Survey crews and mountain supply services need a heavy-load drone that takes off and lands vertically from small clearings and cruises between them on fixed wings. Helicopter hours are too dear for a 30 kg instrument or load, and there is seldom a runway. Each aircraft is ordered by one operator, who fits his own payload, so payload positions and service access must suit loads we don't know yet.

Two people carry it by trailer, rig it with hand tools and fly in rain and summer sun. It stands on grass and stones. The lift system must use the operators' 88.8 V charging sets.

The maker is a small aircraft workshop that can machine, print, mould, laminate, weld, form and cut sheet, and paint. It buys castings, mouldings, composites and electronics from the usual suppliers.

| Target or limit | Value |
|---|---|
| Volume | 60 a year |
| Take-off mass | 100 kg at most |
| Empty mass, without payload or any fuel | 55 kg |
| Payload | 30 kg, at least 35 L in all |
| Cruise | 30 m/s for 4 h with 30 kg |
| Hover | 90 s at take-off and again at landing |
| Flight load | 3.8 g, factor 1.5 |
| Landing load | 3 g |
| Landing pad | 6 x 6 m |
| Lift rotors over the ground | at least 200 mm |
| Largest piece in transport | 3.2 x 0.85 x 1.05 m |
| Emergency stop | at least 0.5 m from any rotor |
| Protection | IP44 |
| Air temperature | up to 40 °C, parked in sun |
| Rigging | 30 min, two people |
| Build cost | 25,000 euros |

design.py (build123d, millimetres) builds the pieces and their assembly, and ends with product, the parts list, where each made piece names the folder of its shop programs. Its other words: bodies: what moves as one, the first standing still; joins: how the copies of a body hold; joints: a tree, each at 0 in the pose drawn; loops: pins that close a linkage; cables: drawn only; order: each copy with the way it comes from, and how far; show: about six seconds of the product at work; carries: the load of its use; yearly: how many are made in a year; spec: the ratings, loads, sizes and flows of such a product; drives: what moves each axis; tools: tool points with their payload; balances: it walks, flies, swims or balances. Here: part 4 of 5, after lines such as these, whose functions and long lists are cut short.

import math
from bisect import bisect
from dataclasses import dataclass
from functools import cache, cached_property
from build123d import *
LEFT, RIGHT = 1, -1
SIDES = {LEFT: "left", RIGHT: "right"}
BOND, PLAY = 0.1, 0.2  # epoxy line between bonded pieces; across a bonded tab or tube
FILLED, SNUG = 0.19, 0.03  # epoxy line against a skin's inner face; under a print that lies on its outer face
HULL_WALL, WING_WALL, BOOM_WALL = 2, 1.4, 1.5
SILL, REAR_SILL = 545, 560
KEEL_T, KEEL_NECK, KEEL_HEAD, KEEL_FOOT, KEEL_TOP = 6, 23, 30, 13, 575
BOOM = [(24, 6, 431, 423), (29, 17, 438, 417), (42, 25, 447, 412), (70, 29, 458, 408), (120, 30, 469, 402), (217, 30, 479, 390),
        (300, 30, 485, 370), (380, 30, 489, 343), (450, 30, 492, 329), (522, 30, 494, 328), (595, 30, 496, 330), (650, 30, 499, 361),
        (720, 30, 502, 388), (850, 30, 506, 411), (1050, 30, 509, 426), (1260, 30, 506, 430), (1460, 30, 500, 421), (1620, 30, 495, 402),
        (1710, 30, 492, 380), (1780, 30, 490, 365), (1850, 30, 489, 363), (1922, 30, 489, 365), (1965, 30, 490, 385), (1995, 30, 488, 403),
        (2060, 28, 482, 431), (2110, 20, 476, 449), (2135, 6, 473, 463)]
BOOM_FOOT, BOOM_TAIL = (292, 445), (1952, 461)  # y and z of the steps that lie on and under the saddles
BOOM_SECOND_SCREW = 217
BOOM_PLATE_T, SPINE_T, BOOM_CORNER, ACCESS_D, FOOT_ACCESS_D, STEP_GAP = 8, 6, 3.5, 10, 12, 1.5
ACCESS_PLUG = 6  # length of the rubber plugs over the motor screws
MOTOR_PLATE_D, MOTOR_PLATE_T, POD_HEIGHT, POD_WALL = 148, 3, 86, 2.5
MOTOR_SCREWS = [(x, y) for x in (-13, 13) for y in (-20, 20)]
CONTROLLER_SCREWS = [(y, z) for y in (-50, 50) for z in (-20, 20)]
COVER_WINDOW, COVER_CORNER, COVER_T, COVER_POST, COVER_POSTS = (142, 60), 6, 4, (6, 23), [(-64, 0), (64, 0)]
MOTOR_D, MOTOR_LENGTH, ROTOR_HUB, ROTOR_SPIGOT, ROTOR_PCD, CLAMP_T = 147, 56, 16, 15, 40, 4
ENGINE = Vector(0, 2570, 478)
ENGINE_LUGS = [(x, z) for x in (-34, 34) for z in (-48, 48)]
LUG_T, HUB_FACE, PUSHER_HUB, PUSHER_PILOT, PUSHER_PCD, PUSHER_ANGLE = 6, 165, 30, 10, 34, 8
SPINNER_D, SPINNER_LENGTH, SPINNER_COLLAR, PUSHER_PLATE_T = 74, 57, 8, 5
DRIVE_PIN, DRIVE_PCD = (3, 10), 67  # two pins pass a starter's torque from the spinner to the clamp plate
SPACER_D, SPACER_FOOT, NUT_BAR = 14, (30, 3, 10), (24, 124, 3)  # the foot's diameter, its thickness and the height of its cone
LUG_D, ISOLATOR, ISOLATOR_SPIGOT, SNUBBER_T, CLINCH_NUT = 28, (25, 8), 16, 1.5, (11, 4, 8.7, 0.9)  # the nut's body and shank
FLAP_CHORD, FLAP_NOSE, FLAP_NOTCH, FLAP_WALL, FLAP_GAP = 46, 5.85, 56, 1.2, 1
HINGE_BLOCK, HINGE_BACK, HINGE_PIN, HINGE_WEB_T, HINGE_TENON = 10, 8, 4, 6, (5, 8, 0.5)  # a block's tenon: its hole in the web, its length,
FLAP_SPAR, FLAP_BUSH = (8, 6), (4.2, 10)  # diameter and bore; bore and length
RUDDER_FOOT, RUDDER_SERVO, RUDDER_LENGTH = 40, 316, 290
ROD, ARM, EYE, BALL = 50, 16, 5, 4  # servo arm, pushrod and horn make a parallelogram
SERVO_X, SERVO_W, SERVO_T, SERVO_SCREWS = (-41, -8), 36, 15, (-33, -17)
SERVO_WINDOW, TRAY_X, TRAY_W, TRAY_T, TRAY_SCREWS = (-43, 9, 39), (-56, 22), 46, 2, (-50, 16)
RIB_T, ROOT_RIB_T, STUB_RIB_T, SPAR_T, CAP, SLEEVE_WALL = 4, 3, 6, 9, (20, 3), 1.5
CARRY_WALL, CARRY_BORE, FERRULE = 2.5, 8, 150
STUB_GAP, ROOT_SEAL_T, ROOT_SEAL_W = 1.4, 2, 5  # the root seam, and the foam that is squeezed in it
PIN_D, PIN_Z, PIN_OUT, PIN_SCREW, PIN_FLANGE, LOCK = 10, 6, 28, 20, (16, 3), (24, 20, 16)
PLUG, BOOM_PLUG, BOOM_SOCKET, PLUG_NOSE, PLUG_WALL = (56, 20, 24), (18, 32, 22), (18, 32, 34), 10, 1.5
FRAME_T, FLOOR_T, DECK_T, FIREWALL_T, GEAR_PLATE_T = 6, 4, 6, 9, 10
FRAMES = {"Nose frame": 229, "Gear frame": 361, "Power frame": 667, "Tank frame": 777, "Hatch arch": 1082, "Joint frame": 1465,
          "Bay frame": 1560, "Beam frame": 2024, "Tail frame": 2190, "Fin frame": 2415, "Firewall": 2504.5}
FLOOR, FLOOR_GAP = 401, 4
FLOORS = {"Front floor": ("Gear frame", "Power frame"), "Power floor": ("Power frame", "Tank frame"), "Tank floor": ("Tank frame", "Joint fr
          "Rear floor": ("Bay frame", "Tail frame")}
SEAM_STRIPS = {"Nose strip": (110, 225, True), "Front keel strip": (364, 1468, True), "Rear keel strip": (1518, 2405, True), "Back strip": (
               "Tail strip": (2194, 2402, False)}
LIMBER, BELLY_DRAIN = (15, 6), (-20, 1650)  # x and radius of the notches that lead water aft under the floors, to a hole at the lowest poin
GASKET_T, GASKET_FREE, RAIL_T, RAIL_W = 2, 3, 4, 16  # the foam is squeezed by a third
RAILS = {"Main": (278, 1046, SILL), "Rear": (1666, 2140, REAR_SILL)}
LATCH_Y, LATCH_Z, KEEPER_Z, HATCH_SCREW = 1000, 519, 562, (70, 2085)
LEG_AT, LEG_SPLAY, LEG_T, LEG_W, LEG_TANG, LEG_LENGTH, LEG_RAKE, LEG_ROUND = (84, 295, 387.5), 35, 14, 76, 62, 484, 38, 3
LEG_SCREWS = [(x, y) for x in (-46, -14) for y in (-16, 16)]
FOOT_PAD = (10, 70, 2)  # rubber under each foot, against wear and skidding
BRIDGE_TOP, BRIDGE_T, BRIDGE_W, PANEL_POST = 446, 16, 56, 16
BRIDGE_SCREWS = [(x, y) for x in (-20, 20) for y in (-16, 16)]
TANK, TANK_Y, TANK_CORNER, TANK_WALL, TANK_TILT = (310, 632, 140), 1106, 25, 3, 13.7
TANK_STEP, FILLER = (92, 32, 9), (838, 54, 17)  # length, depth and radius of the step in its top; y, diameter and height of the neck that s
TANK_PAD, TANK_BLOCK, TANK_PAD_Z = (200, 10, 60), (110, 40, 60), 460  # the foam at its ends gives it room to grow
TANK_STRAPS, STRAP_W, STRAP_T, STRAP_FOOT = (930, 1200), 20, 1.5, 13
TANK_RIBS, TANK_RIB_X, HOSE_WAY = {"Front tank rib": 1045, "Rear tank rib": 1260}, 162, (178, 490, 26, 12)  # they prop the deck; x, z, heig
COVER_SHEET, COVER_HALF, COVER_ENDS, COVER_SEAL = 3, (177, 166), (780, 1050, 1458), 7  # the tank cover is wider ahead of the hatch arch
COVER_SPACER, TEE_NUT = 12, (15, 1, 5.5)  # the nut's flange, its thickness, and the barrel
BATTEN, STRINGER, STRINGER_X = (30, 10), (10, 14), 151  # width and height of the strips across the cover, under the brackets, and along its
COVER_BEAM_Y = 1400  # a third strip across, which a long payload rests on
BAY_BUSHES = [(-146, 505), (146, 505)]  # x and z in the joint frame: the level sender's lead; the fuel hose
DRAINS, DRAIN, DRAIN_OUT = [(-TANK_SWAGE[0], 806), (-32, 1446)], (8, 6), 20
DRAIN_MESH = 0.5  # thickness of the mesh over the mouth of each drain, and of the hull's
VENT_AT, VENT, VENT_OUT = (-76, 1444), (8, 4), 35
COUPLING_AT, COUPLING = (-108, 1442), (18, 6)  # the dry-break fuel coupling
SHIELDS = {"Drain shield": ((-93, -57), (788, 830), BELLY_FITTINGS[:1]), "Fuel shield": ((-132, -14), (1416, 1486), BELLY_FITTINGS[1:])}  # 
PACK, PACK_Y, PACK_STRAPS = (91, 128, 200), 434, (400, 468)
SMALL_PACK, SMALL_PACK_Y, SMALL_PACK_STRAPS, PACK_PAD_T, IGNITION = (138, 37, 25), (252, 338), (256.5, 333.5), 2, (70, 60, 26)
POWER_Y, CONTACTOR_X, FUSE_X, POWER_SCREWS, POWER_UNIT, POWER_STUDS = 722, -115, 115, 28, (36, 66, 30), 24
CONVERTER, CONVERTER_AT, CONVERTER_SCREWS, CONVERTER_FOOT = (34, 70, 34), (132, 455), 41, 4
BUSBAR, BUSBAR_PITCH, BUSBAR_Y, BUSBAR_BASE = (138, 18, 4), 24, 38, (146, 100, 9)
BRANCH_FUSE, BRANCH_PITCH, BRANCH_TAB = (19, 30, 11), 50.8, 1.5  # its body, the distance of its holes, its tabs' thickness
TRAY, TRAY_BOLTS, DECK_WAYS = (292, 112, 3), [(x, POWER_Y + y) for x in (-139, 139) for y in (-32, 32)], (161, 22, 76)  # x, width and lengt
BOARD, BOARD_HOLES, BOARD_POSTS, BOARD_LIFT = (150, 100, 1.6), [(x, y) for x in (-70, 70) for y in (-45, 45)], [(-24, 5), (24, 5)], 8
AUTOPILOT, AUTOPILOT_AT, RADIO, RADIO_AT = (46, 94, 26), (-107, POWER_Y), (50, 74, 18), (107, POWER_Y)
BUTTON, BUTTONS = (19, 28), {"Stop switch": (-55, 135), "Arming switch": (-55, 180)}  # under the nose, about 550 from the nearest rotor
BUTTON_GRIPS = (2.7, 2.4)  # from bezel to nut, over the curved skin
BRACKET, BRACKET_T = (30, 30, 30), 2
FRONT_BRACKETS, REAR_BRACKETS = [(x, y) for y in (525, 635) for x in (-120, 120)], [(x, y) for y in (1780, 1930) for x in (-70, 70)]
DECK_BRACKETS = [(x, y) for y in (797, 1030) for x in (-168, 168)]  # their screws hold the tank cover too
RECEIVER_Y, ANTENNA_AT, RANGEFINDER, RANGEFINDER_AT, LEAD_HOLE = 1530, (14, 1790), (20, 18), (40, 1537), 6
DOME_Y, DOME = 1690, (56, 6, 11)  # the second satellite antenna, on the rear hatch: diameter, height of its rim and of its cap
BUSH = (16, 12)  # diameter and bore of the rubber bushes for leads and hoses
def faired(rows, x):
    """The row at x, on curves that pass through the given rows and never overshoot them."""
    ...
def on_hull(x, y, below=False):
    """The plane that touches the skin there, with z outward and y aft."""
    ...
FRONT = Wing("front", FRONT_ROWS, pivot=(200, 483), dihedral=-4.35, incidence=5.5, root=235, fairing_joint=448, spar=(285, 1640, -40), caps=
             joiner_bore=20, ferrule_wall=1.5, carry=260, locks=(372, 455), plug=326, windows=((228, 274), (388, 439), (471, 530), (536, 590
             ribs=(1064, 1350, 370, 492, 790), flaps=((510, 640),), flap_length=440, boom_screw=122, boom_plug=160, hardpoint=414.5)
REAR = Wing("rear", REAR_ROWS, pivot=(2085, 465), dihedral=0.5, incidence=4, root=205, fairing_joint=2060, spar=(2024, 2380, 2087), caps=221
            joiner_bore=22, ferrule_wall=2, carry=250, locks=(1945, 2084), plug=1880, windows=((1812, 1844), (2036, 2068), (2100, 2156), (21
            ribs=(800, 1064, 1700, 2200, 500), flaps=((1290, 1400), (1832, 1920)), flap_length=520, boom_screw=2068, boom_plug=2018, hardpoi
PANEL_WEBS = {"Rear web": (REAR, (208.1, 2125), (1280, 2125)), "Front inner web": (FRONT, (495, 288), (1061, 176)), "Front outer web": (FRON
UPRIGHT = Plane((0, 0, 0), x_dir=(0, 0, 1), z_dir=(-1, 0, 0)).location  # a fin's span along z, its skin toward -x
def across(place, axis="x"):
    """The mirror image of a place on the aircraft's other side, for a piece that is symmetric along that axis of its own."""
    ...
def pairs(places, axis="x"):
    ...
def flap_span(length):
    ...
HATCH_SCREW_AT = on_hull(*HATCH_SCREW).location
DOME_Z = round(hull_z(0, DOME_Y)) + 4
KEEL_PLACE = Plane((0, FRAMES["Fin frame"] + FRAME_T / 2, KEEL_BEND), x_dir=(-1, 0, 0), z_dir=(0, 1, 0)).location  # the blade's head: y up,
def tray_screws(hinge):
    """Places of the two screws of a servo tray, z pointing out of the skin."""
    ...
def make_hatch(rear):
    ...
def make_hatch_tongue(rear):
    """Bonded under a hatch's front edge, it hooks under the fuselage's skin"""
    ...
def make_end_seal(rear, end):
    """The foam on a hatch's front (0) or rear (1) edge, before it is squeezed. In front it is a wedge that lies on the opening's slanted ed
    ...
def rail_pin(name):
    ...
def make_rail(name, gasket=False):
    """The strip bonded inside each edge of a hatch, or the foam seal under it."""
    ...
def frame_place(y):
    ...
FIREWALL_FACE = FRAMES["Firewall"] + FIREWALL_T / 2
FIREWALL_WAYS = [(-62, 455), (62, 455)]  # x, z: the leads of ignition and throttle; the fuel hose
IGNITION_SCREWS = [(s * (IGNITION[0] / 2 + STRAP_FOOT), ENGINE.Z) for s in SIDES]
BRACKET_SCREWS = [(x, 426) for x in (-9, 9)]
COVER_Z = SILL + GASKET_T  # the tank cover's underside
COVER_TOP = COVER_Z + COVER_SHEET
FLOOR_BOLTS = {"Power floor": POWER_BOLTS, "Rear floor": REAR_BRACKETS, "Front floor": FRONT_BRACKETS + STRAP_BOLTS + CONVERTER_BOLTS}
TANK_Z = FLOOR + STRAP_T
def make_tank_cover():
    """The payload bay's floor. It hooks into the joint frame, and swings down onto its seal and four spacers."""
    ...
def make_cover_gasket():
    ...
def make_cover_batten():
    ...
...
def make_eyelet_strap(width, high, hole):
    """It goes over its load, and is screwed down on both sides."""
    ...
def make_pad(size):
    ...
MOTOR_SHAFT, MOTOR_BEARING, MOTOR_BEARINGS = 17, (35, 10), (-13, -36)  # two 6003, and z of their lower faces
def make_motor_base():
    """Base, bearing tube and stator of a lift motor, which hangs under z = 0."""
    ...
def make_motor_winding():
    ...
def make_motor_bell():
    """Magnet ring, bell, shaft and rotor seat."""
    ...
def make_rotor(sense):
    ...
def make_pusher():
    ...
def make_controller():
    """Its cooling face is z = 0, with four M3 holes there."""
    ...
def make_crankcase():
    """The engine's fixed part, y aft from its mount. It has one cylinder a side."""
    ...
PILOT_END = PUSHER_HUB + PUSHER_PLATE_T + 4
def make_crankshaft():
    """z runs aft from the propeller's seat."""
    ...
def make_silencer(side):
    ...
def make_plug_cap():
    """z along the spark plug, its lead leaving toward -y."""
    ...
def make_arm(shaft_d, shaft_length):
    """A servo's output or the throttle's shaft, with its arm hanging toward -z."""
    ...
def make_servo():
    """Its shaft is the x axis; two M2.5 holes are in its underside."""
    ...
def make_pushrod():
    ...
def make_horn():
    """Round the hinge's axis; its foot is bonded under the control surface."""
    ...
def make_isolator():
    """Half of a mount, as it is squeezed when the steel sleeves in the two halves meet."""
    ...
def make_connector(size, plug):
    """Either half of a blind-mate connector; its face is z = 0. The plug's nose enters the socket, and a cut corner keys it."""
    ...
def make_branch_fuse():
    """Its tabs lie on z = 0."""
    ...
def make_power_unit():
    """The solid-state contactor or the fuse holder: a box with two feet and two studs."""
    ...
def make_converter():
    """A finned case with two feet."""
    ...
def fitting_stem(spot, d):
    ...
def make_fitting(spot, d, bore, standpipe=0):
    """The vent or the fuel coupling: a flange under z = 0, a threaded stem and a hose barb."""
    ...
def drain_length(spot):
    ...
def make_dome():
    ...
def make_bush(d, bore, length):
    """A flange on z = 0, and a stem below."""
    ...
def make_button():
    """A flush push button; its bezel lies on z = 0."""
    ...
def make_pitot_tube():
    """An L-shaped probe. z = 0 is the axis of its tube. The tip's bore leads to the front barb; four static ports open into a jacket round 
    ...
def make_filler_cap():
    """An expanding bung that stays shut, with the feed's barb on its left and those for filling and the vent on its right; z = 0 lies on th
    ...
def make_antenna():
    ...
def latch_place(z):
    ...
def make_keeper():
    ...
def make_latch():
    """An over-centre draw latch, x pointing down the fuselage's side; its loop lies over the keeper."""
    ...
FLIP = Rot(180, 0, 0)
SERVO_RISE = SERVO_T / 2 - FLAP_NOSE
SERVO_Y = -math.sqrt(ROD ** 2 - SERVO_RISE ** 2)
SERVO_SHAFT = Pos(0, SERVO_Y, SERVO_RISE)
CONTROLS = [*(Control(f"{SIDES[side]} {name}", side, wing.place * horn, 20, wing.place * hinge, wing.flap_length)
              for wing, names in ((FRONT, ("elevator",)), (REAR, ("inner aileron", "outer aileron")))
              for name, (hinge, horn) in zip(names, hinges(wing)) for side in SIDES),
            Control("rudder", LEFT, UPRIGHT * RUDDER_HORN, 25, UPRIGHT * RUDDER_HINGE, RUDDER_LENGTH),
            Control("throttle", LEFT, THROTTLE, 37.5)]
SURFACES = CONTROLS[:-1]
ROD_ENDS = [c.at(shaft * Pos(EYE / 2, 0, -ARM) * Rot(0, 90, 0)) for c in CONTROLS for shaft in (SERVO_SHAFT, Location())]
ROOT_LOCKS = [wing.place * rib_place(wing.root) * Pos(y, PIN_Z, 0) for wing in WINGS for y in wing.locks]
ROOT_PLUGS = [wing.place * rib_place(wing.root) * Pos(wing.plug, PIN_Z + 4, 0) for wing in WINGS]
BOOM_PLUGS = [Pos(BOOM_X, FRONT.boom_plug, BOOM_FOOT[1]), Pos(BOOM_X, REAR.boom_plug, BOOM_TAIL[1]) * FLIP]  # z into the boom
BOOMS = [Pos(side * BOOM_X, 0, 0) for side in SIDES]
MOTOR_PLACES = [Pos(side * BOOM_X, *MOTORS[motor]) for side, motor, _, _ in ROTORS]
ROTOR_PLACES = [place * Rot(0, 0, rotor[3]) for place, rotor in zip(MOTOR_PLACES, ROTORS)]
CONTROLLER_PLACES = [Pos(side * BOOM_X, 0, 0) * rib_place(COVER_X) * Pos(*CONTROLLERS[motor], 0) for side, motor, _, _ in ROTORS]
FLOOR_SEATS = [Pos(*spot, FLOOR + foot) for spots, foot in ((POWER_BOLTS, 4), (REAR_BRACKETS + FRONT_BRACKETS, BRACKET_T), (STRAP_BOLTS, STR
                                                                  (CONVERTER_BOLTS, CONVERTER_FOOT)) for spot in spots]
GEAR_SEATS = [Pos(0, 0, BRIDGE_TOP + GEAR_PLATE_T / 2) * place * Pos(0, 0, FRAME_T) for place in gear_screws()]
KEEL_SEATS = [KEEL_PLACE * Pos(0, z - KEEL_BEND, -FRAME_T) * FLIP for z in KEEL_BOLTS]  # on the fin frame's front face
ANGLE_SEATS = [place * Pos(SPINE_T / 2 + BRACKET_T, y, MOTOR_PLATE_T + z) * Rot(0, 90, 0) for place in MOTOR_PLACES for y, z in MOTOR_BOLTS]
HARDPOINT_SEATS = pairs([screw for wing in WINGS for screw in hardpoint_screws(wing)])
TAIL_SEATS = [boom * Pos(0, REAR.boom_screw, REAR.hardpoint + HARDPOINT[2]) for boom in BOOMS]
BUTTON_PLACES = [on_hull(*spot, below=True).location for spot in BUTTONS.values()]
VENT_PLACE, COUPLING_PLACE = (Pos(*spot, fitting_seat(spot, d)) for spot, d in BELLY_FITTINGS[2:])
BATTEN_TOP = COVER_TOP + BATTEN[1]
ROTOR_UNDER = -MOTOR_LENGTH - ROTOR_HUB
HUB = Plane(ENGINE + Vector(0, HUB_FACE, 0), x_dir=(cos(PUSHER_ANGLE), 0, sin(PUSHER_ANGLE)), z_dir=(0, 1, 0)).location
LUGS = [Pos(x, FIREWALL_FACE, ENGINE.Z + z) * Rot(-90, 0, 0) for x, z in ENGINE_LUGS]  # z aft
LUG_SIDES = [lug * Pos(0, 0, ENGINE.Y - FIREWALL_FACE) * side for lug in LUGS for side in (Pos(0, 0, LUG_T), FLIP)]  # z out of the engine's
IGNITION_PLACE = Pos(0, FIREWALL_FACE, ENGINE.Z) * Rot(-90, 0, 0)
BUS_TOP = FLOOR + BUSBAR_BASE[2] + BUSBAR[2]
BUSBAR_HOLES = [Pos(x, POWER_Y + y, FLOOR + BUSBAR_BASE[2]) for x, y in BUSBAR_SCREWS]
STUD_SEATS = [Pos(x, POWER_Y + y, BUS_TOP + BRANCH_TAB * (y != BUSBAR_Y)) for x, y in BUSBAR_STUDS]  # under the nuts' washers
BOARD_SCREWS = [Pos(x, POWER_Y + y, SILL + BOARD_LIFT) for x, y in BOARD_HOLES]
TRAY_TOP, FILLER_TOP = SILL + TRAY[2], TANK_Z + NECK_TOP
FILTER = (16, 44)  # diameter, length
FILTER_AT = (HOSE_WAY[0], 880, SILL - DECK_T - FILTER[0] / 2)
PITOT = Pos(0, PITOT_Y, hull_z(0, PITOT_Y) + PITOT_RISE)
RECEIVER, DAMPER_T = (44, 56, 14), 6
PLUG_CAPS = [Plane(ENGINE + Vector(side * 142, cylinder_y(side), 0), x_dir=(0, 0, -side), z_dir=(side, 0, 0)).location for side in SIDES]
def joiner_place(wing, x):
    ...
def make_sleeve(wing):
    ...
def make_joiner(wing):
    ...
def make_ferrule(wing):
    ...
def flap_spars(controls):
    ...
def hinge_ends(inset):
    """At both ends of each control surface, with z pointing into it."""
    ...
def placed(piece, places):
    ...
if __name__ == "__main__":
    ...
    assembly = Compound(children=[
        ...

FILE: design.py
        Pos(carry_middle(REAR)) * make_carry_block(REAR),  # Rear carry block-1
        *placed(make_sleeve(FRONT), pairs([joiner_place(FRONT, CARRY_BORE)])),  # Front sleeve
        *placed(make_sleeve(REAR), pairs([joiner_place(REAR, CARRY_BORE)])),  # Rear sleeve
        *placed(make_root_rib(FRONT, stub=True), pairs([FRONT.place * rib_place(stub_rib_x(FRONT))], "z")),  # Front stub rib
        *placed(make_root_rib(REAR, stub=True), pairs([REAR.place * rib_place(stub_rib_x(REAR))], "z")),  # Rear stub rib
        *placed(make_root_seal(FRONT), pairs([FRONT.place * rib_place(FRONT.root - STUB_GAP + ROOT_SEAL_T / 2)], "z")),  # Front root seal
        *placed(make_root_seal(REAR), pairs([REAR.place * rib_place(REAR.root - STUB_GAP + ROOT_SEAL_T / 2)], "z")),  # Rear root seal
        *placed(make_root_pin(), pairs(ROOT_LOCKS)),  # Root pin
        *placed(make_connector(PLUG, plug=False), [place * FLIP for place in pairs(ROOT_PLUGS)]),  # Root socket

        Pos(0, 0, BRIDGE_TOP + GEAR_PLATE_T / 2) * make_gear_plate(),  # Gear plate-1
        *placed(make_tube(*WASHERS[5]), GEAR_SEATS),  # Gear washer
        *placed(make_screw("ISO7380", 5, 20), [seat * Pos(0, 0, WASHERS[5][2]) for seat in GEAR_SEATS]),  # Gear screw
        Pos(0, LEG_AT[1], 0) * make_gear_bridge(),  # Gear bridge-1
        *placed(make_tube(*WASHERS[6]), [Pos(x, LEG_AT[1] + y, BRIDGE_TOP + GEAR_PLATE_T) for x, y in BRIDGE_SCREWS]),  # Bridge washer
        *placed(make_screw("ISO4762", 6, 22), [Pos(x, LEG_AT[1] + y, BRIDGE_TOP + GEAR_PLATE_T + WASHERS[6][2]) for x, y in BRIDGE_SCREWS]),  # Bridge screw
        LEG_PLACE * make_leg(LEFT),  # Left leg-1
        across(LEG_PLACE, "z") * make_leg(RIGHT),  # Right leg-1
        *placed(make_pad(FOOT_PAD), pairs([FOOT_PAD_AT])),  # Foot pad
        *placed(make_screw("ISO4762", 6, 30), pairs([LEG_PLACE * Pos(x, y, LEG_T / 2) for x, y in LEG_SCREWS])),  # Leg screw
        KEEL_PLACE * make_keel_blade(),  # Keel blade-1
        *placed(make_tube(*WASHERS[5]), KEEL_SEATS),  # Keel washer
        *placed(make_screw("ISO7380", 5, 20), [seat * Pos(0, 0, WASHERS[5][2]) for seat in KEEL_SEATS]),  # Keel screw
        *placed(make_lock_nut(5), [seat * FLIP * Pos(0, 0, FRAME_T + KEEL_T) for seat in KEEL_SEATS]),  # Keel nut
        Location() * make_keel_shoe(),  # Keel shoe-1
        rib_place(0) * make_keel_heel(),  # Keel heel-1
        Location() * make_belly_panel(),  # Belly panel-1
        UPRIGHT * RUDDER_WEB[0] * make_rudder_web(),  # Rudder web-1

        Location() * make_hatch(False),  # Main hatch-1
        Location() * make_hatch(True),  # Rear hatch-1
        Location() * make_hatch_tongue(False),  # Main tongue-1
        Location() * make_hatch_tongue(True),  # Rear tongue-1
        Location() * make_end_seal(False, 0),  # Main front seal-1
        Location() * make_end_seal(False, 1),  # Main back seal-1
        Location() * make_end_seal(True, 0),  # Rear front seal-1
        Location() * make_end_seal(True, 1),  # Rear back seal-1
        *placed(make_rail("Main"), pairs([Pos(0, 0, SILL + GASKET_T + RAIL_T / 2)], "z")),  # Main rail
        *placed(make_rail("Rear"), pairs([Pos(0, 0, REAR_SILL + GASKET_T + RAIL_T / 2)], "z")),  # Rear rail
        *placed(make_rail("Main", gasket=True), pairs([Pos(0, 0, SILL + GASKET_T - GASKET_FREE / 2)], "z")),  # Main gasket
        *placed(make_rail("Rear", gasket=True), pairs([Pos(0, 0, REAR_SILL + GASKET_T - GASKET_FREE / 2)], "z")),  # Rear gasket
        *placed(make_dowel(4, 14), pairs([Pos(*rail_pin(name), sill + GASKET_T + RAIL_T - 14) for name, (_, _, sill) in RAILS.items()])),  # Hatch pin
        *placed(make_latch(), pairs([latch_place(LATCH_Z)], "y")),  # Latch
        *placed(make_keeper(), pairs([latch_place(KEEPER_Z)], "y")),  # Keeper
        Location() * make_hatch_bridge(),  # Hatch bridge-1
        *placed(make_tube(5, 4, 8, down=True), pairs([HATCH_SCREW_AT * Pos(0, 0, -HULL_WALL - BOND)])),  # Hatch insert
        *placed(make_screw("ISO7380", 4, 10), pairs([HATCH_SCREW_AT])),  # Hatch screw

        Pos(0, TANK_Y, TANK_Z) * make_tank(),  # Tank-1
        Pos(0, TANK_Y - (TANK[1] + TANK_PAD[1]) / 2, TANK_PAD_Z) * make_pad(TANK_PAD),  # Tank pad-1
        Pos(0, TANK_Y + (TANK[1] + TANK_BLOCK[1]) / 2, TANK_PAD_Z) * make_pad(TANK_BLOCK),  # Tank block-1
        Location() * make_shield("Drain shield"),  # Drain shield-1
        Location() * make_shield("Fuel shield"),  # Fuel shield-1
        *placed(make_tube(*DRAIN, max(map(drain_length, DRAINS)), down=True), [Pos(*spot, FLOOR) for spot in DRAINS]),  # Drain tube
        *placed(make_tube(DRAIN[0], 0, DRAIN_MESH), [*(Pos(*spot, FLOOR - max(map(drain_length, DRAINS))) * FLIP for spot in DRAINS),
                                                     on_hull(*BELLY_DRAIN, below=True).offset(BOND).location]),  # Drain mesh
        COUPLING_PLACE * make_fitting(COUPLING_AT, *COUPLING),  # Fuel coupling-1
        Pos(*COUPLING_AT, FLOOR) * make_hexagon(COUPLING[0], 22, 4),  # Coupling nut-1
        VENT_PLACE * make_fitting(VENT_AT, *VENT, VENT_OUT),  # Vent nipple-1
        Pos(*VENT_AT, FLOOR) * make_hexagon(VENT[0], 13, 4),  # Vent nut-1
        Pos(0, FILLER[0], FILLER_TOP) * make_filler_cap(),  # Filler cap-1
        Pos(FILTER_AT) * Rot(-90, 0, 0) * make_dowel(*FILTER),  # Fuel filter-1
        *placed(make_bush(BUSH[0] - BOND, BUSH[1], FRAME_T), [Pos(x, FRAMES["Joint frame"] + FRAME_T / 2, z) * Rot(-90, 0, 0) for x, z in BAY_BUSHES]),  # Bay bush
        Pos(0, 0, COVER_Z + COVER_SHEET / 2) * make_tank_cover(),  # Tank cover-1
        Pos(0, 0, COVER_Z - GASKET_FREE / 2) * make_cover_gasket(),  # Cover gasket-1
        *placed(make_tube(COVER_SPACER, 4.3, GASKET_T), [Pos(*spot, SILL) for spot in DECK_BRACKETS]),  # Cover spacer
        *placed(make_cover_batten(), [Pos(0, y, COVER_TOP + BATTEN[1] / 2) for _, y in DECK_BRACKETS[::2]]),  # Cover batten
        *placed(make_cover_stringer(), [Pos(s * STRINGER_X, sum(STRINGER_ENDS) / 2, COVER_TOP + STRINGER[1] / 2) * Rot(0, 0, 90) for s in SIDES]),  # Cover stringer
        Pos(0, COVER_BEAM_Y, COVER_TOP + BATTEN[1] / 2) * make_cover_beam(),  # Cover beam-1
        *placed(make_loop_strap(TANK[0], TANK[2], TANK_CORNER), [Pos(0, y, TANK_Z) for y in TANK_STRAPS]),  # Tank strap
        *placed(make_case(PACK), pairs([Pos(PACK[0] / 2, PACK_Y, FLOOR)])),  # Lift pack
        *placed(make_eyelet_strap(2 * PACK[0], PACK[2], 4.5), [Pos(0, y, FLOOR) for y in PACK_STRAPS]),  # Pack strap
        *placed(make_pad((*SMALL_PACK[:2], PACK_PAD_T)), [Pos(0, y, BRIDGE_TOP + GEAR_PLATE_T + PACK_PAD_T / 2) for y in SMALL_PACK_Y]),  # Pack pad
        *placed(make_case(SMALL_PACK), [Pos(0, y, BRIDGE_TOP + GEAR_PLATE_T + PACK_PAD_T) for y in SMALL_PACK_Y]),  # Avionics pack
        *placed(make_loop_strap(SMALL_PACK[0], SMALL_PACK[2] + PACK_PAD_T + GEAR_PLATE_T, 3), [Pos(0, y, BRIDGE_TOP) for y in SMALL_PACK_STRAPS]),  # Small pack strap
        IGNITION_PLACE * make_case(IGNITION),  # Ignition box-1
        IGNITION_PLACE * make_eyelet_strap(IGNITION[0], IGNITION[2], 3.2),  # Ignition strap-1
        *placed(make_screw("TAPPING", 2.9, 9.5), [Pos(x, FIREWALL_FACE + STRAP_T, z) * Rot(-90, 0, 0) for x, z in IGNITION_SCREWS]),  # Ignition screw
        Pos(CONTACTOR_X, POWER_Y, FLOOR) * make_power_unit(),  # Contactor-1
        Pos(FUSE_X, POWER_Y, FLOOR) * make_power_unit(),  # Main fuse-1
        Pos(*CONVERTER_AT, FLOOR) * make_converter(),  # Converter-1
        *placed(make_payload_bracket(), [Pos(x, y, FLOOR) * Rot(0, 0, 180 * (x < 0)) for x, y in REAR_BRACKETS + FRONT_BRACKETS]
                + [Pos(x, y, BATTEN_TOP) * Rot(0, 0, 180 * (x > 0)) for x, y in DECK_BRACKETS]),  # Payload bracket
        *placed(make_screw("ISO7380", 4, 25), [Pos(*spot, BATTEN_TOP + BRACKET_T) for spot in DECK_BRACKETS]),  # Deck screw
        *placed(make_sunk_nut(4, *TEE_NUT, DECK_T - 0.5), [Pos(*spot, SILL - DECK_T) * FLIP for spot in DECK_BRACKETS]),  # Deck nut
        *placed(make_screw("ISO4762", 4, 16), FLOOR_SEATS + [Pos(*spot, TRAY_TOP) for spot in TRAY_BOLTS]),  # Floor screw
        *placed(make_lock_nut(4), [Pos(*spot, FLOOR - FLOOR_T) * FLIP for spots in FLOOR_BOLTS.values() for spot in spots]
                + [Pos(*spot, SILL - DECK_T) * FLIP for spot in TRAY_BOLTS]),  # Floor nut
        Pos(0, POWER_Y, FLOOR) * make_busbar_base(),  # Busbar base-1
        *placed(make_tube(6, 5, 8, down=True), BUSBAR_HOLES),  # Busbar insert
        *placed(make_busbar(), [Pos(0, POWER_Y + y, BUS_TOP - BUSBAR[2] / 2) for y in (-BUSBAR_Y, BUSBAR_Y)]),  # Busbar
        *placed(make_screw("ISO4762", 5, 12), [place * Pos(0, 0, BUSBAR[2]) for place in BUSBAR_HOLES]),  # Busbar screw
        *placed(make_hexagon(6, *BOLT_HEAD, 20), [Pos(x, POWER_Y + y, FLOOR + stud_seat(y)) * FLIP for x, y in BUSBAR_STUDS]),  # Busbar stud
        *placed(make_branch_fuse(), [Pos(x, POWER_Y + y + BRANCH_PITCH / 2, BUS_TOP) for x, y in BUSBAR_STUDS[:4]]),  # Branch fuse
        *placed(make_tube(*SPRING_WASHER), STUD_SEATS),  # Stud washer
        *placed(make_hexagon(6, BOLT_HEAD[0], 5.2), [seat * Pos(0, 0, SPRING_WASHER[2]) for seat in STUD_SEATS]),  # Stud nut
        Pos(0, POWER_Y, SILL) * make_board_tray(),  # Board tray-1
        *placed(make_tube(4, 3, 4, down=True), BOARD_SCREWS),  # Board insert
        Pos(0, POWER_Y, SILL + BOARD_LIFT) * make_board(),  # Distribution board-1
        *placed(make_screw("ISO7380", 3, 6), [place * Pos(0, 0, BOARD[2]) for place in BOARD_SCREWS]),  # Board screw
        BUTTON_PLACES[0] * make_button(),  # Stop switch-1
        BUTTON_PLACES[1] * make_button(),  # Arming switch-1
        *placed(make_hexagon(BUTTON[0], 22, 3), [place * Pos(0, 0, -grip) * FLIP for place, grip in zip(BUTTON_PLACES, BUTTON_GRIPS)]),  # Switch nut
        Pos(*AUTOPILOT_AT, TRAY_TOP + DAMPER_T / 2) * make_damper_pad(),  # Damper pad-1
        Pos(*AUTOPILOT_AT, TRAY_TOP + DAMPER_T) * make_case(AUTOPILOT),  # Autopilot-1
        Pos(*RADIO_AT, TRAY_TOP) * make_case(RADIO),  # Radio-1
        Location() * make_pitot_mast(),  # Pitot mast-1
        PITOT * make_pitot_tube(),  # Pitot tube-1
        Location() * make_receiver_base(),  # Receiver base-1
        Pos(0, RECEIVER_Y, RECEIVER_Z) * make_case(RECEIVER, 6),  # Satellite receiver-1
        Location() * make_dome_base(),  # Dome base-1
        Pos(0, DOME_Y, DOME_Z) * make_dome(),  # Satellite dome-1
        on_hull(*ANTENNA_AT, below=True).offset(0.1).location * make_antenna(),  # Antenna-1
        on_hull(*RANGEFINDER_AT, below=True).offset(2).location * make_tube(RANGEFINDER[0], 0, RANGEFINDER[1], down=True),  # Rangefinder-1

        FRONT.place * make_wing_skin(FRONT, 1, LEFT),  # Left front upper skin-1
        FRONT.place * make_wing_skin(FRONT, -1, LEFT),  # Left front lower skin-1
        across(FRONT.place) * make_wing_skin(FRONT, 1, RIGHT),  # Right front upper skin-1
        across(FRONT.place) * make_wing_skin(FRONT, -1, RIGHT),  # Right front lower skin-1
        REAR.place * make_wing_skin(REAR, 1, LEFT),  # Left rear upper skin-1
        REAR.place * make_wing_skin(REAR, -1, LEFT),  # Left rear lower skin-1
        across(REAR.place) * make_wing_skin(REAR, 1, RIGHT),  # Right rear upper skin-1
        across(REAR.place) * make_wing_skin(REAR, -1, RIGHT),  # Right rear lower skin-1
        *placed(make_spar(FRONT), pairs([FRONT.place * spar_place(FRONT)], "z")),  # Front spar
        *placed(make_spar(REAR), pairs([REAR.place * spar_place(REAR)], "z")),  # Rear spar
        *placed(make_spar_doubler(), pairs([REAR.place * DOUBLER_PLACE], "z")),  # Spar doubler
        *placed(make_spar_cap(FRONT, 1), pairs([FRONT.place * spar_place(FRONT)], "z")),  # Front upper cap
        *placed(make_spar_cap(FRONT, -1), pairs([FRONT.place * spar_place(FRONT)], "z")),  # Front lower cap
        *placed(make_spar_cap(REAR, 1), pairs([REAR.place * spar_place(REAR)], "z")),  # Rear upper cap
        *placed(make_spar_cap(REAR, -1), pairs([REAR.place * spar_place(REAR)], "z")),  # Rear lower cap
        *placed(make_panel_web("Rear web"), pairs([REAR.place * panel_place("Rear web").location], "z")),  # Rear web
        *placed(make_panel_web("Front inner web"), pairs([FRONT.place * panel_place("Front inner web").location], "z")),  # Front inner web
        *placed(make_panel_web("Front outer web"), pairs([FRONT.place * panel_place("Front outer web").location], "z")),  # Front outer web
        REAR.place * make_liner(1, LEFT),  # Left upper liner-1
        REAR.place * make_liner(-1, LEFT),  # Left lower liner-1

        across(REAR.place) * make_liner(1, RIGHT),  # Right upper liner-1
        across(REAR.place) * make_liner(-1, RIGHT),  # Right lower liner-1
        *placed(make_root_rib(FRONT), pairs([FRONT.place * rib_place(FRONT.root + ROOT_RIB_T / 2)], "z")),  # Front root rib
        *placed(make_root_rib(REAR), pairs([REAR.place * rib_place(REAR.root + ROOT_RIB_T / 2)], "z")),  # Rear root rib
        *placed(make_ring(FRONT, outer=False), pairs([joiner_place(FRONT, ring_x(FRONT)[0])], "z")),  # Front root block
        *placed(make_ring(FRONT, outer=True), pairs([joiner_place(FRONT, ring_x(FRONT)[1])], "z")),  # Front joiner rib
        *placed(make_ring(REAR, outer=False), pairs([joiner_place(REAR, ring_x(REAR)[0])], "z")),  # Rear root block
        *placed(make_ring(REAR, outer=True), pairs([joiner_place(REAR, ring_x(REAR)[1])], "z")),  # Rear joiner rib
        *placed(make_tail_rib(FRONT, FRONT.ribs[0]), pairs([FRONT.place * rib_place(FRONT.ribs[0])], "z")),  # Front rib A
        *placed(make_tail_rib(FRONT, FRONT.ribs[1]), pairs([FRONT.place * rib_place(FRONT.ribs[1])], "z")),  # Front rib B
        *placed(make_tail_rib(FRONT, FRONT.ribs[2]), pairs([FRONT.place * rib_place(FRONT.ribs[2])], "z")),  # Front rib C
        *placed(make_tail_rib(FRONT, FRONT.ribs[3]), pairs([FRONT.place * rib_place(FRONT.ribs[3])], "z")),  # Front rib D
        *placed(make_tail_rib(FRONT, FRONT.ribs[4]), pairs([FRONT.place * rib_place(FRONT.ribs[4])], "z")),  # Front rib E
        *placed(make_tail_rib(REAR, REAR.ribs[0]), pairs([REAR.place * rib_place(REAR.ribs[0])], "z")),  # Rear rib A
        *placed(make_tail_rib(REAR, REAR.ribs[1]), pairs([REAR.place * rib_place(REAR.ribs[1])], "z")),  # Rear rib B
        *placed(make_tail_rib(REAR, REAR.ribs[2]), pairs([REAR.place * rib_place(REAR.ribs[2])], "z")),  # Rear rib C
        *placed(make_tail_rib(REAR, REAR.ribs[3]), pairs([REAR.place * rib_place(REAR.ribs[3])], "z")),  # Rear rib D
        *placed(make_tail_rib(REAR, REAR.ribs[4]), pairs([REAR.place * rib_place(REAR.ribs[4])], "z")),  # Rear rib E
        *placed(make_hinge_web(FRONT), pairs([FRONT.place * wing_web(FRONT)[0]])),  # Front hinge web
        *placed(make_hinge_web(REAR), pairs([REAR.place * wing_web(REAR)[0]])),  # Rear hinge web
        *placed(make_joiner(FRONT), pairs([joiner_place(FRONT, CARRY_BORE + 2)])),  # Front joiner
        *placed(make_joiner(REAR), pairs([joiner_place(REAR, CARRY_BORE + 2)])),  # Rear joiner
        *placed(make_ferrule(FRONT), pairs([joiner_place(FRONT, CARRY_BORE + 2)])),  # Front ferrule
        *placed(make_ferrule(REAR), pairs([joiner_place(REAR, CARRY_BORE + 2)])),  # Rear ferrule
        *placed(make_lock_block(), pairs([place * Pos(0, 0, ROOT_RIB_T) for place in ROOT_LOCKS])),  # Lock block
        *placed(make_screw("ISO4762", 4, 12), pairs([place * Pos(0, LOCK[2] / 2, PIN_SCREW) * Rot(-90, 0, 0) for place in ROOT_LOCKS])),  # Lock screw
        *placed(make_connector(PLUG, plug=True), pairs(ROOT_PLUGS)),  # Root plug
        *placed(make_hardpoint(FRONT), pairs([hardpoint_place(FRONT)])),  # Front hardpoint
        *placed(make_hardpoint(REAR), pairs([hardpoint_place(REAR)])),  # Rear hardpoint
        *placed(make_tube(*WASHERS[4]), HARDPOINT_SEATS),  # Hardpoint washer
        *placed(make_screw("ISO7380", 4, 20), [seat * Pos(0, 0, WASHERS[4][2]) for seat in HARDPOINT_SEATS]),  # Hardpoint screw
        BOOMS[0] * make_saddle(FRONT, LEFT),  # Left front saddle-1
        BOOMS[1] * make_saddle(FRONT, RIGHT),  # Right front saddle-1
        BOOMS[0] * make_saddle(REAR, LEFT),  # Left rear saddle-1
        BOOMS[1] * make_saddle(REAR, RIGHT),  # Right rear saddle-1
        *placed(make_tube(7, 6, 12, down=True), [boom * Pos(0, BOOM_SECOND_SCREW, BOOM_FOOT[1]) for boom in BOOMS]),  # Saddle insert
        *placed(make_connector(BOOM_SOCKET, plug=False), [place * FLIP for place in pairs(BOOM_PLUGS)]),  # Saddle socket

        *placed(make_flap(FRONT.flap_length), [c.along_hinge(flap_span(c.length) / 2) for c in SURFACES[:2]]),  # Elevator
        *placed(make_flap(REAR.flap_length), [c.along_hinge(flap_span(c.length) / 2) for c in SURFACES[2:6]]),  # Aileron
        SURFACES[6].along_hinge(flap_span(RUDDER_LENGTH) / 2) * make_flap(RUDDER_LENGTH),  # Rudder-1
        *placed(make_hinge_block(), [c.along_hinge(x) for c in SURFACES for x in (HINGE_BLOCK / 2, flap_span(c.length) - HINGE_BLOCK / 2)]),  # Hinge block
        *placed(make_tube(*FLAP_SPAR, FRONT.flap_length), flap_spars(SURFACES[:2])),  # Elevator spar
        *placed(make_tube(*FLAP_SPAR, REAR.flap_length), flap_spars(SURFACES[2:6])),  # Aileron spar
        *placed(make_tube(*FLAP_SPAR, RUDDER_LENGTH), flap_spars(SURFACES[6:])),  # Rudder spar
        *placed(make_tube(FLAP_SPAR[1] - BOND / 2, *FLAP_BUSH), hinge_ends(HINGE_BLOCK + FLAP_GAP)),  # Hinge bush
        *placed(make_dowel(HINGE_PIN, 20), hinge_ends(0)),  # Hinge pin
        *placed(make_horn(), [c.at(Pos(-4, 0, 0)) for c in SURFACES]),  # Horn
        *placed(make_cleat(), [c.at(Pos(u, -ROD, WING_WALL + FILLED + CLEAT[2] / 2 - FLAP_NOSE)) for c in SURFACES for u in TRAY_SCREWS]),  # Cleat
        *placed(make_servo_tray(), [c.at(Pos(0, -ROD, -FLAP_NOSE), "y") for c in SURFACES]),  # Servo tray
        *placed(make_screw("TAPPING", 2.2, 13), [c.at(place) for c in SURFACES for place in tray_screws(Location())]),  # Tray screw
        *placed(make_servo(), [c.at(SERVO_SHAFT, "y") for c in CONTROLS]),  # Servo
        *placed(make_arm(6, 10), [c.at(SERVO_SHAFT, "y") for c in CONTROLS]),  # Servo arm
        *placed(make_screw("ISO7045", 2.5, 5), [c.at(Pos(u, SERVO_Y, -FLAP_NOSE - TRAY_T) * FLIP) for c in CONTROLS for u in SERVO_SCREWS]),  # Servo screw
        *placed(make_pushrod(), [c.at(Pos(0, 0, -ARM) * Rot(-math.degrees(math.asin(SERVO_RISE / ROD)), 0, 0) * Pos(0, -ROD, 0)) for c in CONTROLS]),  # Pushrod
        *placed(make_tube(BALL, 2.6, EYE, down=True), ROD_ENDS),  # Link ball
        *placed(make_screw("ISO7045", 2.5, 8), ROD_ENDS),  # Rod screw

        *placed(make_boom_half(LEFT), BOOMS),  # Left boom half
        *placed(make_boom_half(RIGHT), BOOMS),  # Right boom half
        *placed(make_spine(), [boom * rib_place(0) for boom in BOOMS]),  # Spine
        *placed(make_boom_cap(0), [boom * rib_place(0) for boom in BOOMS]),  # Upper boom cap
        *placed(make_boom_cap(1), [boom * rib_place(0) for boom in BOOMS]),  # Lower boom cap
        *placed(make_boom_plate(FRONT), [boom * Pos(0, 0, BOOM_PLATES[0]) for boom in BOOMS]),  # Foot plate
        *placed(make_boom_plate(REAR), [boom * Pos(0, 0, BOOM_PLATES[1]) for boom in BOOMS]),  # Tail plate
        *placed(make_connector(BOOM_PLUG, plug=True), pairs(BOOM_PLUGS)),  # Boom plug
        *placed(make_screw("ISO4762", 6, 20), [boom * Pos(0, y, BOOM_FOOT[1] + BOOM_PLATE_T) for y in FOOT_SCREWS for boom in BOOMS]),  # Foot screw
        *placed(make_tube(*WASHERS[6]), TAIL_SEATS),  # Tail washer
        *placed(make_screw("ISO4762", 6, 40), [seat * Pos(0, 0, WASHERS[6][2]) for seat in TAIL_SEATS]),  # Tail screw
        *placed(make_motor_plate(), [place * Pos(0, 0, MOTOR_PLATE_T / 2) for place in MOTOR_PLACES]),  # Motor plate
        *placed(make_motor_angle(), [place * Pos(0, 0, MOTOR_PLATE_T) * Rot(0, 0, turn) for place in MOTOR_PLACES for turn in (0, 180)]),  # Motor angle
        *placed(make_screw("ISO7380", 4, 16), ANGLE_SEATS),  # Angle screw
        *placed(make_lock_nut(4), [seat * FLIP * Pos(0, 0, SPINE_T + 2 * BRACKET_T) for seat in ANGLE_SEATS]),  # Angle nut
        *placed(make_pod_cheek(), [place * Pos(0, 0, MOTOR_PLATE_T) * Rot(0, 0, -90 * side) for place in MOTOR_PLACES for side in SIDES]),  # Pod cheek
        *placed(make_controller(), CONTROLLER_PLACES),  # Controller
        *placed(make_controller_cover(), [place * Pos(0, 0, -COVER_T / 2) * FLIP for place in CONTROLLER_PLACES]),  # Controller cover
        *placed(make_tube(COVER_POST[0], 3, COVER_POST[1]), [place * Pos(spot) for place in CONTROLLER_PLACES for spot in COVER_POSTS]),  # Cover post
        *placed(make_screw("ISO7380", 3, 12), [place * Pos(*spot, COVER_POST[1] + SPINE_T) for place in CONTROLLER_PLACES for spot in COVER_POSTS]),  # Post screw
        *placed(make_countersunk_screw(3, 10), [place * Pos(*spot, -COVER_T) * FLIP for place in CONTROLLER_PLACES for spot in CONTROLLER_SCREWS + COVER_POSTS]),  # Cover screw
        *placed(make_motor_base(), MOTOR_PLACES),  # Motor stator
        *placed(make_motor_winding(), MOTOR_PLACES),  # Motor winding
        *placed(make_tube(MOTOR_BEARING[0], MOTOR_SHAFT, MOTOR_BEARING[1]), [place * Pos(0, 0, z) for place in MOTOR_PLACES for z in MOTOR_BEARINGS]),  # Motor bearing
        *placed(make_motor_bell(), ROTOR_PLACES),  # Motor bell
        *placed(make_screw("ISO4762", 5, 12), [place * Pos(x, y, MOTOR_PLATE_T + BRACKET_T) for place in MOTOR_PLACES for x, y in MOTOR_SCREWS]),  # Motor screw
        *placed(make_tube(ACCESS_D, 0, ACCESS_PLUG, down=True), [Pos(p.X + x, p.Y + y, faired(BOOM, p.Y)[1]) for p in (place.position for place in MOTOR_PLACES)
                                                                 for x, y in MOTOR_SCREWS]),  # Motor hole plug
        *placed(make_rotor(-1), [place * Pos(0, 0, ROTOR_UNDER + ROTOR_HUB / 2) for place in ROTOR_PLACES[::3]]),  # Clockwise rotor
        *placed(make_rotor(1), [place * Pos(0, 0, ROTOR_UNDER + ROTOR_HUB / 2) for place in ROTOR_PLACES[1:3]]),  # Anticlockwise rotor
        *placed(make_rotor_plate(), [place * Pos(0, 0, ROTOR_UNDER - CLAMP_T / 2) for place in ROTOR_PLACES]),  # Rotor plate
        *placed(make_screw("ISO4762", 5, 30), [place * Pos(x, y, ROTOR_UNDER - CLAMP_T) * FLIP for place in ROTOR_PLACES for x, y in circle_of(4, ROTOR_PCD)]),  # Rotor screw

        *placed(make_bush(BUSH[0] - BOND, BUSH[1], FIREWALL_T), [Pos(x, FIREWALL_FACE, z) * Rot(-90, 0, 0) for x, z in FIREWALL_WAYS]),  # Firewall bush
        *placed(make_isolator(), LUG_SIDES),  # Isolator
        *placed(make_tube(ISOLATOR[0], 6.4, SNUBBER_T), [side * Pos(0, 0, ISOLATOR[1]) for side in LUG_SIDES]),  # Isolator washer
        *placed(make_nut_bar(), [frame_place(FIREWALL_FACE - FIREWALL_T - NUT_BAR[2] / 2) * Pos(x, ENGINE.Z) for x, _ in ENGINE_LUGS[::2]]),  # Nut bar
        *placed(make_sunk_nut(6, *CLINCH_NUT), [lug * FLIP * Pos(0, 0, FIREWALL_T + NUT_BAR[2]) for lug in LUGS]),  # Isolator nut
        *placed(make_engine_spacer(), LUGS),  # Engine spacer
        *placed(make_screw("ISO4762", 6, 100), [side * Pos(0, 0, ISOLATOR[1] + SNUBBER_T) for side in LUG_SIDES[::2]]),  # Engine screw
        Location() * make_throttle_bracket(),  # Throttle bracket-1
        *placed(make_screw("TAPPING", 2.9, 13), [Pos(x, FIREWALL_FACE + 3, z) * Rot(-90, 0, 0) for x, z in BRACKET_SCREWS]),  # Bracket screw
        Pos(ENGINE) * make_crankcase(),  # Crankcase-1
        Pos(ENGINE) * make_silencer(LEFT),  # Left silencer-1
        Pos(ENGINE) * make_silencer(RIGHT),  # Right silencer-1
        *placed(make_plug_cap(), PLUG_CAPS),  # Plug cap
        THROTTLE * make_arm(5, 30),  # Throttle shaft-1
        HUB * make_crankshaft(),  # Crankshaft-1
        HUB * Pos(0, 0, PUSHER_HUB / 2) * FLIP * make_pusher(),  # Pusher-1
        HUB * Pos(0, 0, PUSHER_HUB + PUSHER_PLATE_T / 2) * make_pusher_plate(),  # Pusher plate-1
        *placed(make_screw("ISO4762", 5, 45), [HUB * Pos(x, y, PUSHER_HUB + PUSHER_PLATE_T) for x, y in circle_of(6, PUSHER_PCD)]),  # Pusher screw
        *placed(make_dowel(*DRIVE_PIN), [HUB * Pos(x, y, PUSHER_HUB) for x, y in circle_of(2, DRIVE_PCD)]),  # Drive pin
        HUB * Pos(0, 0, PUSHER_HUB + PUSHER_PLATE_T) * make_spinner(),  # Spinner-1
        HUB * Pos(0, 0, PUSHER_HUB + PUSHER_PLATE_T + SPINNER_SEAT) * make_screw("ISO4762", 5, 60),  # Spinner screw-1
    ])


# ---------------------------------------------------------------- product

GREY, PRIMER = "#b3bfc7 paint", "#b4b89a paint"
PLY, ALU, HARD_ALU = "plywood", "aluminium 6061-T6", "aluminium 7075-T6"
LIFT_MOTOR = "brushless outrunner motor 147 x 56, 36 slots 42 poles, 120 V, 10 kW peak, 22 N m, on two sealed 6003 bearings"
ENGINE_UNIT = "petrol motor, two-stroke boxer engine 170 cm3, 13 kW at 7500 rpm, with carburettor, timing sensor, silencers and plug caps"
SERVO = "sealed digital wing servo 7.4 V, 3 N m, steel gears 300:1, magnetic position sensor"
PUSHROD = "pushrod M2.5 with two ball links, 50 between centres"
LATCH = "over-centre draw latch with keeper"
BLIND_MATE = "keyed blind-mate connector 56 x 20, floating 1 mm, with 2 bullet contacts of 7 mm for 150 A and 12 signal contacts"
BOOM_MATE = "keyed blind-mate connector 32 x 18 with side entry, floating 2 mm, with 2 bullet contacts of 7 mm for 150 A and 4 signal contacts"
PUSH_BUTTON = "sealed latching push button 19, two poles, flush, 30 V 5 A"


def made(material, finish, *names):
    return {name: {"folder": name.lower().replace(" ", "_"), "material": material, "finish": finish} for name in names}


def standard(size, *names):
    return {name: {"bought": size} for name in names}


def bought(what, finish, material, grams, *threads):
    return {"bought": what, "finish": finish, "material": material, "grams": grams, **({"threads": list(threads)} if threads else {})}


def thread(d, start, way, depth, male=False):
    pitch = {2.5: 0.45, 3: 0.5, 4: 0.7, 5: 0.8, 8: 1, 18: 1, 19: 1}[d]
    return {"male": male, "d": d, "pitch": pitch, "from": list(start), "to": [a + b * depth for a, b in zip(start, way)]}


def handed(*names):
    return [f"{side} {name}" for name in names for side in ("Left", "Right")]


def run(name, count, first=1):
    return [f"{name}-{first + k}" for k in range(count)]


def nth(name, side, k=0):
    """Of copies that alternate left and right, the k-th on that side."""
    return f"{name}-{2 * k + (1 if side == LEFT else 2)}"


def xyz(v):
    return [round(c, 3) for c in (v.position if isinstance(v, Location) else v)]


def way(place, x=0, y=0, z=0):
    """A direction of that place, in the aircraft's frame."""
    return [round(c, 5) for c in ((place * Pos(x, y, z)).position - place.position).normalized()]


UP, DOWN, AFT, FORE = [0, 0, 1], [0, 0, -1], [0, 1, 0], [0, -1, 0]
ARM_THREAD = thread(2.5, (-EYE / 2, 0, -ARM), (-1, 0, 0), 3)

PIECES = {
    **made("PC", GREY, *handed("forward shell", "aft shell", "front upper skin", "front lower skin", "rear upper skin", "rear lower skin", "boom half"),
           *handed("fin half", "keel half"), "Main hatch", "Rear hatch", "Elevator", "Aileron", "Rudder"),
    **made(PLY, PLY, *list(FRAMES)[:-1], *FLOORS, "Deck", "Rear sill", "Main rail", "Rear rail", "Cleat", "Spine", *PANEL_WEBS, *TANK_RIBS, "Tank cover", "Spar doubler",
           *(f"{wing} {part}" for wing in ("Front", "Rear") for part in ("spar", "stub rib", *(f"rib {letter}" for letter in "ABCDE")))),
    **made(PLY, "black paint", "Firewall"),
    **made("spruce", "spruce", "Front hinge web", "Rear hinge web", "Rudder web", "Cover batten", "Cover stringer", "Cover beam"),
    **made("PA12", GREY, *handed("front fairing nose", "front fairing tail", "rear fairing nose", "rear fairing tail", "front saddle", "rear saddle"),
           "Pod cheek", "Keel shoe", "Belly panel", "Hinge block", "Servo tray", "Pitot mast", "Receiver base", *SHIELDS),
    **made("PA12", "black paint", "Dome base"),
    **made("PA12", "light grey plastic", "Hatch bridge", "Main tongue", "Rear tongue", "Busbar base", "Board tray", "Throttle bracket"),
    **made(HARD_ALU, PRIMER, *(f"{wing} {part}" for wing in ("Front", "Rear") for part in ("root rib", "root block", "joiner rib")), "Foot plate", "Tail plate",
           "Gear bridge", "Gear plate", "Keel blade", "Keel heel"),
    **made(HARD_ALU, "aluminium", "Root pin"),
    **made(HARD_ALU, GREY, *handed("leg")),
    **made(ALU, "aluminium", "Front carry block", "Rear carry block", "Lock block", "Front hardpoint", "Rear hardpoint", "Engine spacer", "Pusher plate",
           "Front ferrule", "Rear ferrule", "Nut bar"),
    **made(ALU, GREY, "Controller cover"),
    **made(ALU, "black anodised aluminium", "Motor plate", "Rotor plate"),
    **made(ALU, "polished aluminium", "Spinner"),
    **made("aluminium 5052-H32", "aluminium", "Payload bracket", "Motor angle"),
    **made("copper", "orange paint", "Busbar"),
    **made("foam", "black foam", "Main gasket", "Rear gasket", "Front root seal", "Rear root seal", "Damper pad", "Cover gasket"),
    **made("HDPE", "white plastic", "Tank"),
    **made("FR4", "green", "Distribution board"),

    "Motor stator": bought(LIFT_MOTOR, "black paint", "aluminium", 700, *(thread(5, (x, y, 0), DOWN, 9) for x, y in MOTOR_SCREWS)),
    "Motor winding": bought(LIFT_MOTOR, "copper", "copper", 330),
    "Motor bearing": bought(LIFT_MOTOR, "steel", "steel", 39),
    "Motor bell": bought(LIFT_MOTOR, "black paint", "aluminium", 480, *(thread(5, (x, y, -MOTOR_LENGTH), UP, 12) for x, y in circle_of(4, ROTOR_PCD))),
    "Clockwise rotor": bought("carbon rotor 40 x 13 in, clockwise", "#24262a plastic", "carbon fibre", 240),
    "Anticlockwise rotor": bought("carbon rotor 40 x 13 in, anticlockwise", "#24262a plastic", "carbon fibre", 240),
    "Controller": bought("potted brushless speed controller 120 V 150 A with input capacitors, brake and speed output", "black paint", "aluminium", 300,
                         *(thread(3, (y, z, 0), UP, 8) for y, z in CONTROLLER_SCREWS)),
    "Cover post": bought("spacer 6 x 23, tapped M3", "aluminium", "aluminium", 1.5, thread(3, (0, 0, 0), UP, COVER_POST[1])),
    "Crankcase": bought(ENGINE_UNIT, "aluminium", "aluminium", 2900),
    "Crankshaft": bought(ENGINE_UNIT, "steel", "steel", 650, thread(5, (0, 0, PILOT_END), DOWN, 16),
                         *(thread(5, (x, y, 0), DOWN, 13) for x, y in circle_of(6, PUSHER_PCD))),
    "Left silencer": bought(ENGINE_UNIT, "aluminium", "aluminium", 220),
    "Right silencer": bought(ENGINE_UNIT, "aluminium", "aluminium", 220),
    "Plug cap": bought(ENGINE_UNIT, "steel", "steel", 25),
    "Throttle shaft": bought(ENGINE_UNIT, "brass", "brass", 8, ARM_THREAD),
    "Pusher": bought("laminated beech pusher propeller 29 x 18 in", "#b9752f paint", "beech", 340),
    "Isolator": bought("half of a two-piece fail-safe rubber mount 25 x 8, spigot 16, with steel sleeve for M6", "black rubber", "rubber NBR", 7),
    "Isolator washer": bought("wide washer 6.4 x 25 x 1.5", "zinc steel", "steel", 5.4),
    "Ignition box": bought("twin electronic ignition 7.4 V 1 A", "black paint", "aluminium", 190),
    "Filler cap": bought("expanding fuel bung with clunk pickup, filling tube to the floor, level sender and vent tube bent up to the roof", "aluminium", "aluminium", 70),
    "Fuel coupling": bought("bulkhead dry-break fuel coupling M18 x 1 with FKM seals", "aluminium", "aluminium", 36,
                            thread(COUPLING[0], (0, 0, fitting_stem(COUPLING_AT, COUPLING[0])), DOWN, 20, male=True)),
    "Coupling nut": bought("panel nut M18 x 1", "aluminium", "aluminium", 2, thread(COUPLING[0], (0, 0, 0), UP, 4)),
    "Vent nipple": bought("bulkhead hose nipple M8 x 1 with standpipe", "aluminium", "aluminium", 9, thread(VENT[0], (0, 0, fitting_stem(VENT_AT, VENT[0])), DOWN, 20, male=True)),
    "Tank pad": bought("closed-cell nitrile foam pad 200 x 60 x 10", "black foam", "foam", 7),
    "Foot pad": bought("self-adhesive rubber pad 70 x 10 x 2", "grey rubber", "rubber NBR", 2),
    "Pack pad": bought("self-adhesive rubber pad 138 x 37 x 2", "black rubber", "rubber NBR", 12),
    "Tank block": bought("closed-cell nitrile foam block 110 x 60 x 40", "black foam", "foam", 15),
    "Drain tube": bought("aluminium tube 8 x 6", "aluminium", "aluminium", 4.4),
    "Drain mesh": bought("woven stainless mesh disc 8 x 0.5, openings 0.5", "steel", "steel", 0.1),
    "Motor hole plug": bought("rubber plug 10 x 6", "black rubber", "rubber NBR", 0.6),
    "Fuel filter": bought("inline petrol filter 16 x 44", "aluminium", "aluminium", 14),
    **{name: bought(f"flanged cable bush 16 x 12 for a wall of {wall}", "black rubber", "rubber NBR", 1) for name, wall in (("Firewall bush", FIREWALL_T), ("Bay bush", FRAME_T))},
    "Cover spacer": bought("spacer washer 4.3 x 12 x 2", "aluminium", "aluminium", 0.5),
    "Deck nut": bought("pronged tee nut M4", "zinc steel", "steel", 1.8, thread(4, (0, 0, TEE_NUT[1]), DOWN, TEE_NUT[1] + DECK_T - 0.5)),
    "Hinge bush": bought("plain bush 6 x 4.2 x 10", "brass", "brass", 1.2),
    **{f"{name} spar": bought("pultruded carbon tube 8 x 6", "black plastic", "carbon fibre", grams) for name, grams in (("Elevator", 15), ("Aileron", 18), ("Rudder", 10))},
    **{name: bought("carbon laminate sheet 0.25, fibres at 45 degrees", "black plastic", "carbon fibre", 26 if "upper" in name else 23) for name in handed("upper liner", "lower liner")},
    "Servo": bought(SERVO, "black paint", "aluminium", 46, *(thread(2.5, (u, 0, -SERVO_T / 2), UP, 4) for u in SERVO_SCREWS)),
    "Servo arm": bought(SERVO, "aluminium", "aluminium", 3, ARM_THREAD),
    "Pushrod": bought(PUSHROD, "steel", "steel", 4),
    "Link ball": bought(PUSHROD, "brass", "brass", 0.3),
    "Horn": bought("control horn 16, tapped M2.5", "light grey plastic", "aluminium", 2, thread(2.5, (1.5, 0, -ARM), (-1, 0, 0), 3)),
    "Front joiner": bought("roll-wrapped carbon tube 25 x 20.1", "black plastic", "carbon fibre", 131),
    "Rear joiner": bought("roll-wrapped carbon tube 30 x 22.1", "black plastic", "carbon fibre", 278),
    "Front sleeve": bought("carbon sleeve tube 28 x 25.1", "black plastic", "carbon fibre", 43),
    "Rear sleeve": bought("carbon sleeve tube 33 x 30.1", "black plastic", "carbon fibre", 44),
    "Longeron": bought("pultruded carbon tube 10 x 8", "black plastic", "carbon fibre", 67),
    "Tail longeron": bought("pultruded carbon tube 10 x 8", "black plastic", "carbon fibre", 14),
    **{f"{wing} {half} cap": bought("pultruded carbon strip 20 x 3", "black plastic", "carbon fibre", grams)
       for wing, grams in (("Front", 115), ("Rear", 186)) for half in ("upper", "lower")},
    **{f"{half} boom cap": bought("pultruded carbon strip 15 x 1.5", "black plastic", "carbon fibre", grams) for half, grams in (("Upper", 58), ("Lower", 40))},
    **{name: bought("glass laminate strip 20 x 0.5", "light green plastic", "glass fibre", round(0.0185 * (end - start))) for name, (start, end, _) in SEAM_STRIPS.items()},
    "Joint hoop": bought("glass laminate strip 50 x 0.5", "light green plastic", "glass fibre", 52),
    "Root socket": bought(f"{BLIND_MATE}, socket", "black plastic", "PA6-GF30", 32),
    "Root plug": bought(f"{BLIND_MATE}, plug", "black plastic", "PA6-GF30", 36),
    "Saddle socket": bought(f"{BOOM_MATE}, socket", "black plastic", "PA6-GF30", 24),
    "Boom plug": bought(f"{BOOM_MATE}, plug", "black plastic", "PA6-GF30", 24),
    "Lift pack": bought("lithium-polymer battery pack 12S 44.4 V 22 Ah 25 C with protection, thermistor and anti-spark plug", "dark grey plastic", "lithium polymer", 5200),
    "Avionics pack": bought("lithium-polymer battery pack 2S 7.4 V 6 Ah 20 C with protection and thermistor", "blue plastic", "lithium polymer", 260),
    "Converter": bought("isolated DC-DC converter, 60 to 120 V in, 8.6 V 10 A out, current-limited, with an inline 3 A fuse", "black paint", "aluminium", 120),
    "Contactor": bought("solid-state contactor 120 V 300 A, 600 A for 10 s, with soft start, enable 5 to 12 V", "black paint", "aluminium", 200),
    "Main fuse": bought("fuse 125 V 400 A in a holder with Hall current sensor", "black plastic", "PA6-GF30", 150),
    "Branch fuse": bought("bolt-down fuse 120 V 125 A, M6 at 50.8", "black plastic", "PA6-GF30", 12),
    "Stud washer": bought("conical spring washer DIN 6796 M6", "zinc steel", "steel", 1.4),
    **{name: bought(PUSH_BUTTON, finish, "aluminium", 14, thread(BUTTON[0], (0, 0, 0), DOWN, 12, male=True)) for name, finish in zip(BUTTONS, ("red paint", "black paint"))},
    "Switch nut": bought("panel nut M19 x 1", "steel", "brass", 3, thread(BUTTON[0], (0, 0, 0), UP, 3)),
    "Autopilot": bought("autopilot 5 V 3 W with two supply inputs, three inertial units, barometers and airspeed sensor", "dark grey paint", "aluminium", 110),
    "Radio": bought("telemetry and control radio 7.4 V 4 W", "black paint", "aluminium", 80),
    "Satellite receiver": bought("RTK satellite receiver with compass 5 V 1 W", "black plastic", "ABS", 45),
    "Satellite dome": bought("satellite antenna 56 for the receiver's heading input", "white plastic", "ASA", 30),
    "Antenna": bought("whip antenna 150 with bulkhead stem", "black plastic", "TPE", 22),
    "Rangefinder": bought("landing laser rangefinder 5 V 0.5 W", "black plastic", "ABS", 12),
    "Pitot tube": bought("L-shaped pitot-static probe 5 x 60 with two hose barbs", "black paint", "aluminium", 5),
    "Latch": bought(LATCH, "black paint", "steel", 18),
    "Keeper": bought(LATCH, "black paint", "steel", 4),
    **{name: {**bought(f"hook-and-loop strap {STRAP_W} wide with {fittings}", "black fabric", "fabric", grams), "flexible": True}
       for name, fittings, grams in (("Pack strap", "buckle and eyelets", 22), ("Ignition strap", "eyelets", 6), ("Tank strap", "buckle", 34), ("Small pack strap", "buckle", 12))},
    **{f"{hatch} {end} seal": bought(f"closed-cell foam strip for the {hatch.lower()} hatch's {end} edge", "black foam", "foam", 0.5) for hatch in RAILS for end in ("front", "back")},

    # Screws are stainless, or plated 10.9 on motors, engine, legs and booms. Those without a lock nut go in with threadlocker, which is not drawn
    **standard("ISO4762 M4x12", "Lock screw"),
    **standard("ISO4762 M4x16", "Floor screw"),
    **standard("ISO4762 M5x12", "Motor screw", "Busbar screw"),
    **standard("ISO4762 M5x30", "Rotor screw"),
    **standard("ISO4762 M5x45", "Pusher screw"),
    **standard("ISO4762 M5x60", "Spinner screw"),
    **standard("ISO4762 M6x20", "Foot screw"),
    **standard("ISO4762 M6x22", "Bridge screw"),
    **standard("ISO4762 M6x30", "Leg screw"),
    **standard("ISO4762 M6x40", "Tail screw"),
    **standard("ISO4762 M6x100", "Engine screw"),
    **standard("ISO4017 M6x20", "Busbar stud"),
    **standard("ISO7380 M3x6", "Board screw"),
    **standard("ISO7380 M3x12", "Post screw"),
    **standard("ISO7380 M4x10", "Hatch screw"),
    **standard("ISO7380 M4x16", "Angle screw"),
    **standard("ISO7380 M4x20", "Hardpoint screw"),
    **standard("ISO7380 M4x25", "Deck screw"),
    **standard("ISO7380 M5x20", "Gear screw", "Keel screw"),
    **standard("ISO10642 M3x10", "Cover screw"),
    **standard("ISO7045 M2.5x5", "Servo screw"),
    **standard("ISO7045 M2.5x8", "Rod screw"),
    **standard("TAPPING 2.2x13", "Tray screw"),
    **standard("TAPPING 2.9x9.5", "Ignition screw"),
    **standard("TAPPING 2.9x13", "Bracket screw"),
    **standard("ISO4032 M6", "Stud nut"),
    **standard("ISO10511 M4", "Floor nut", "Angle nut"),
    **standard("ISO7040 M5", "Keel nut"),
    **standard("ISO4035 M8x1", "Vent nut"),
    **standard("CLINCH M6", "Isolator nut"),
    **standard("ISO7089 M4", "Hardpoint washer"),
    **standard("ISO7089 M5", "Gear washer", "Keel washer"),
    **standard("ISO7089 M6", "Bridge washer", "Tail washer"),
    **standard("ISO2338 3x10", "Drive pin"),
    **standard("ISO2338 4x14", "Hatch pin"),
    **standard("ISO2338 4x20", "Hinge pin"),
    **standard("INSERT M3x4", "Board insert"),
    **standard("INSERT M4x8", "Hatch insert"),
    **standard("INSERT M5x8", "Busbar insert"),
    **standard("INSERT M6x12", "Saddle insert"),
}
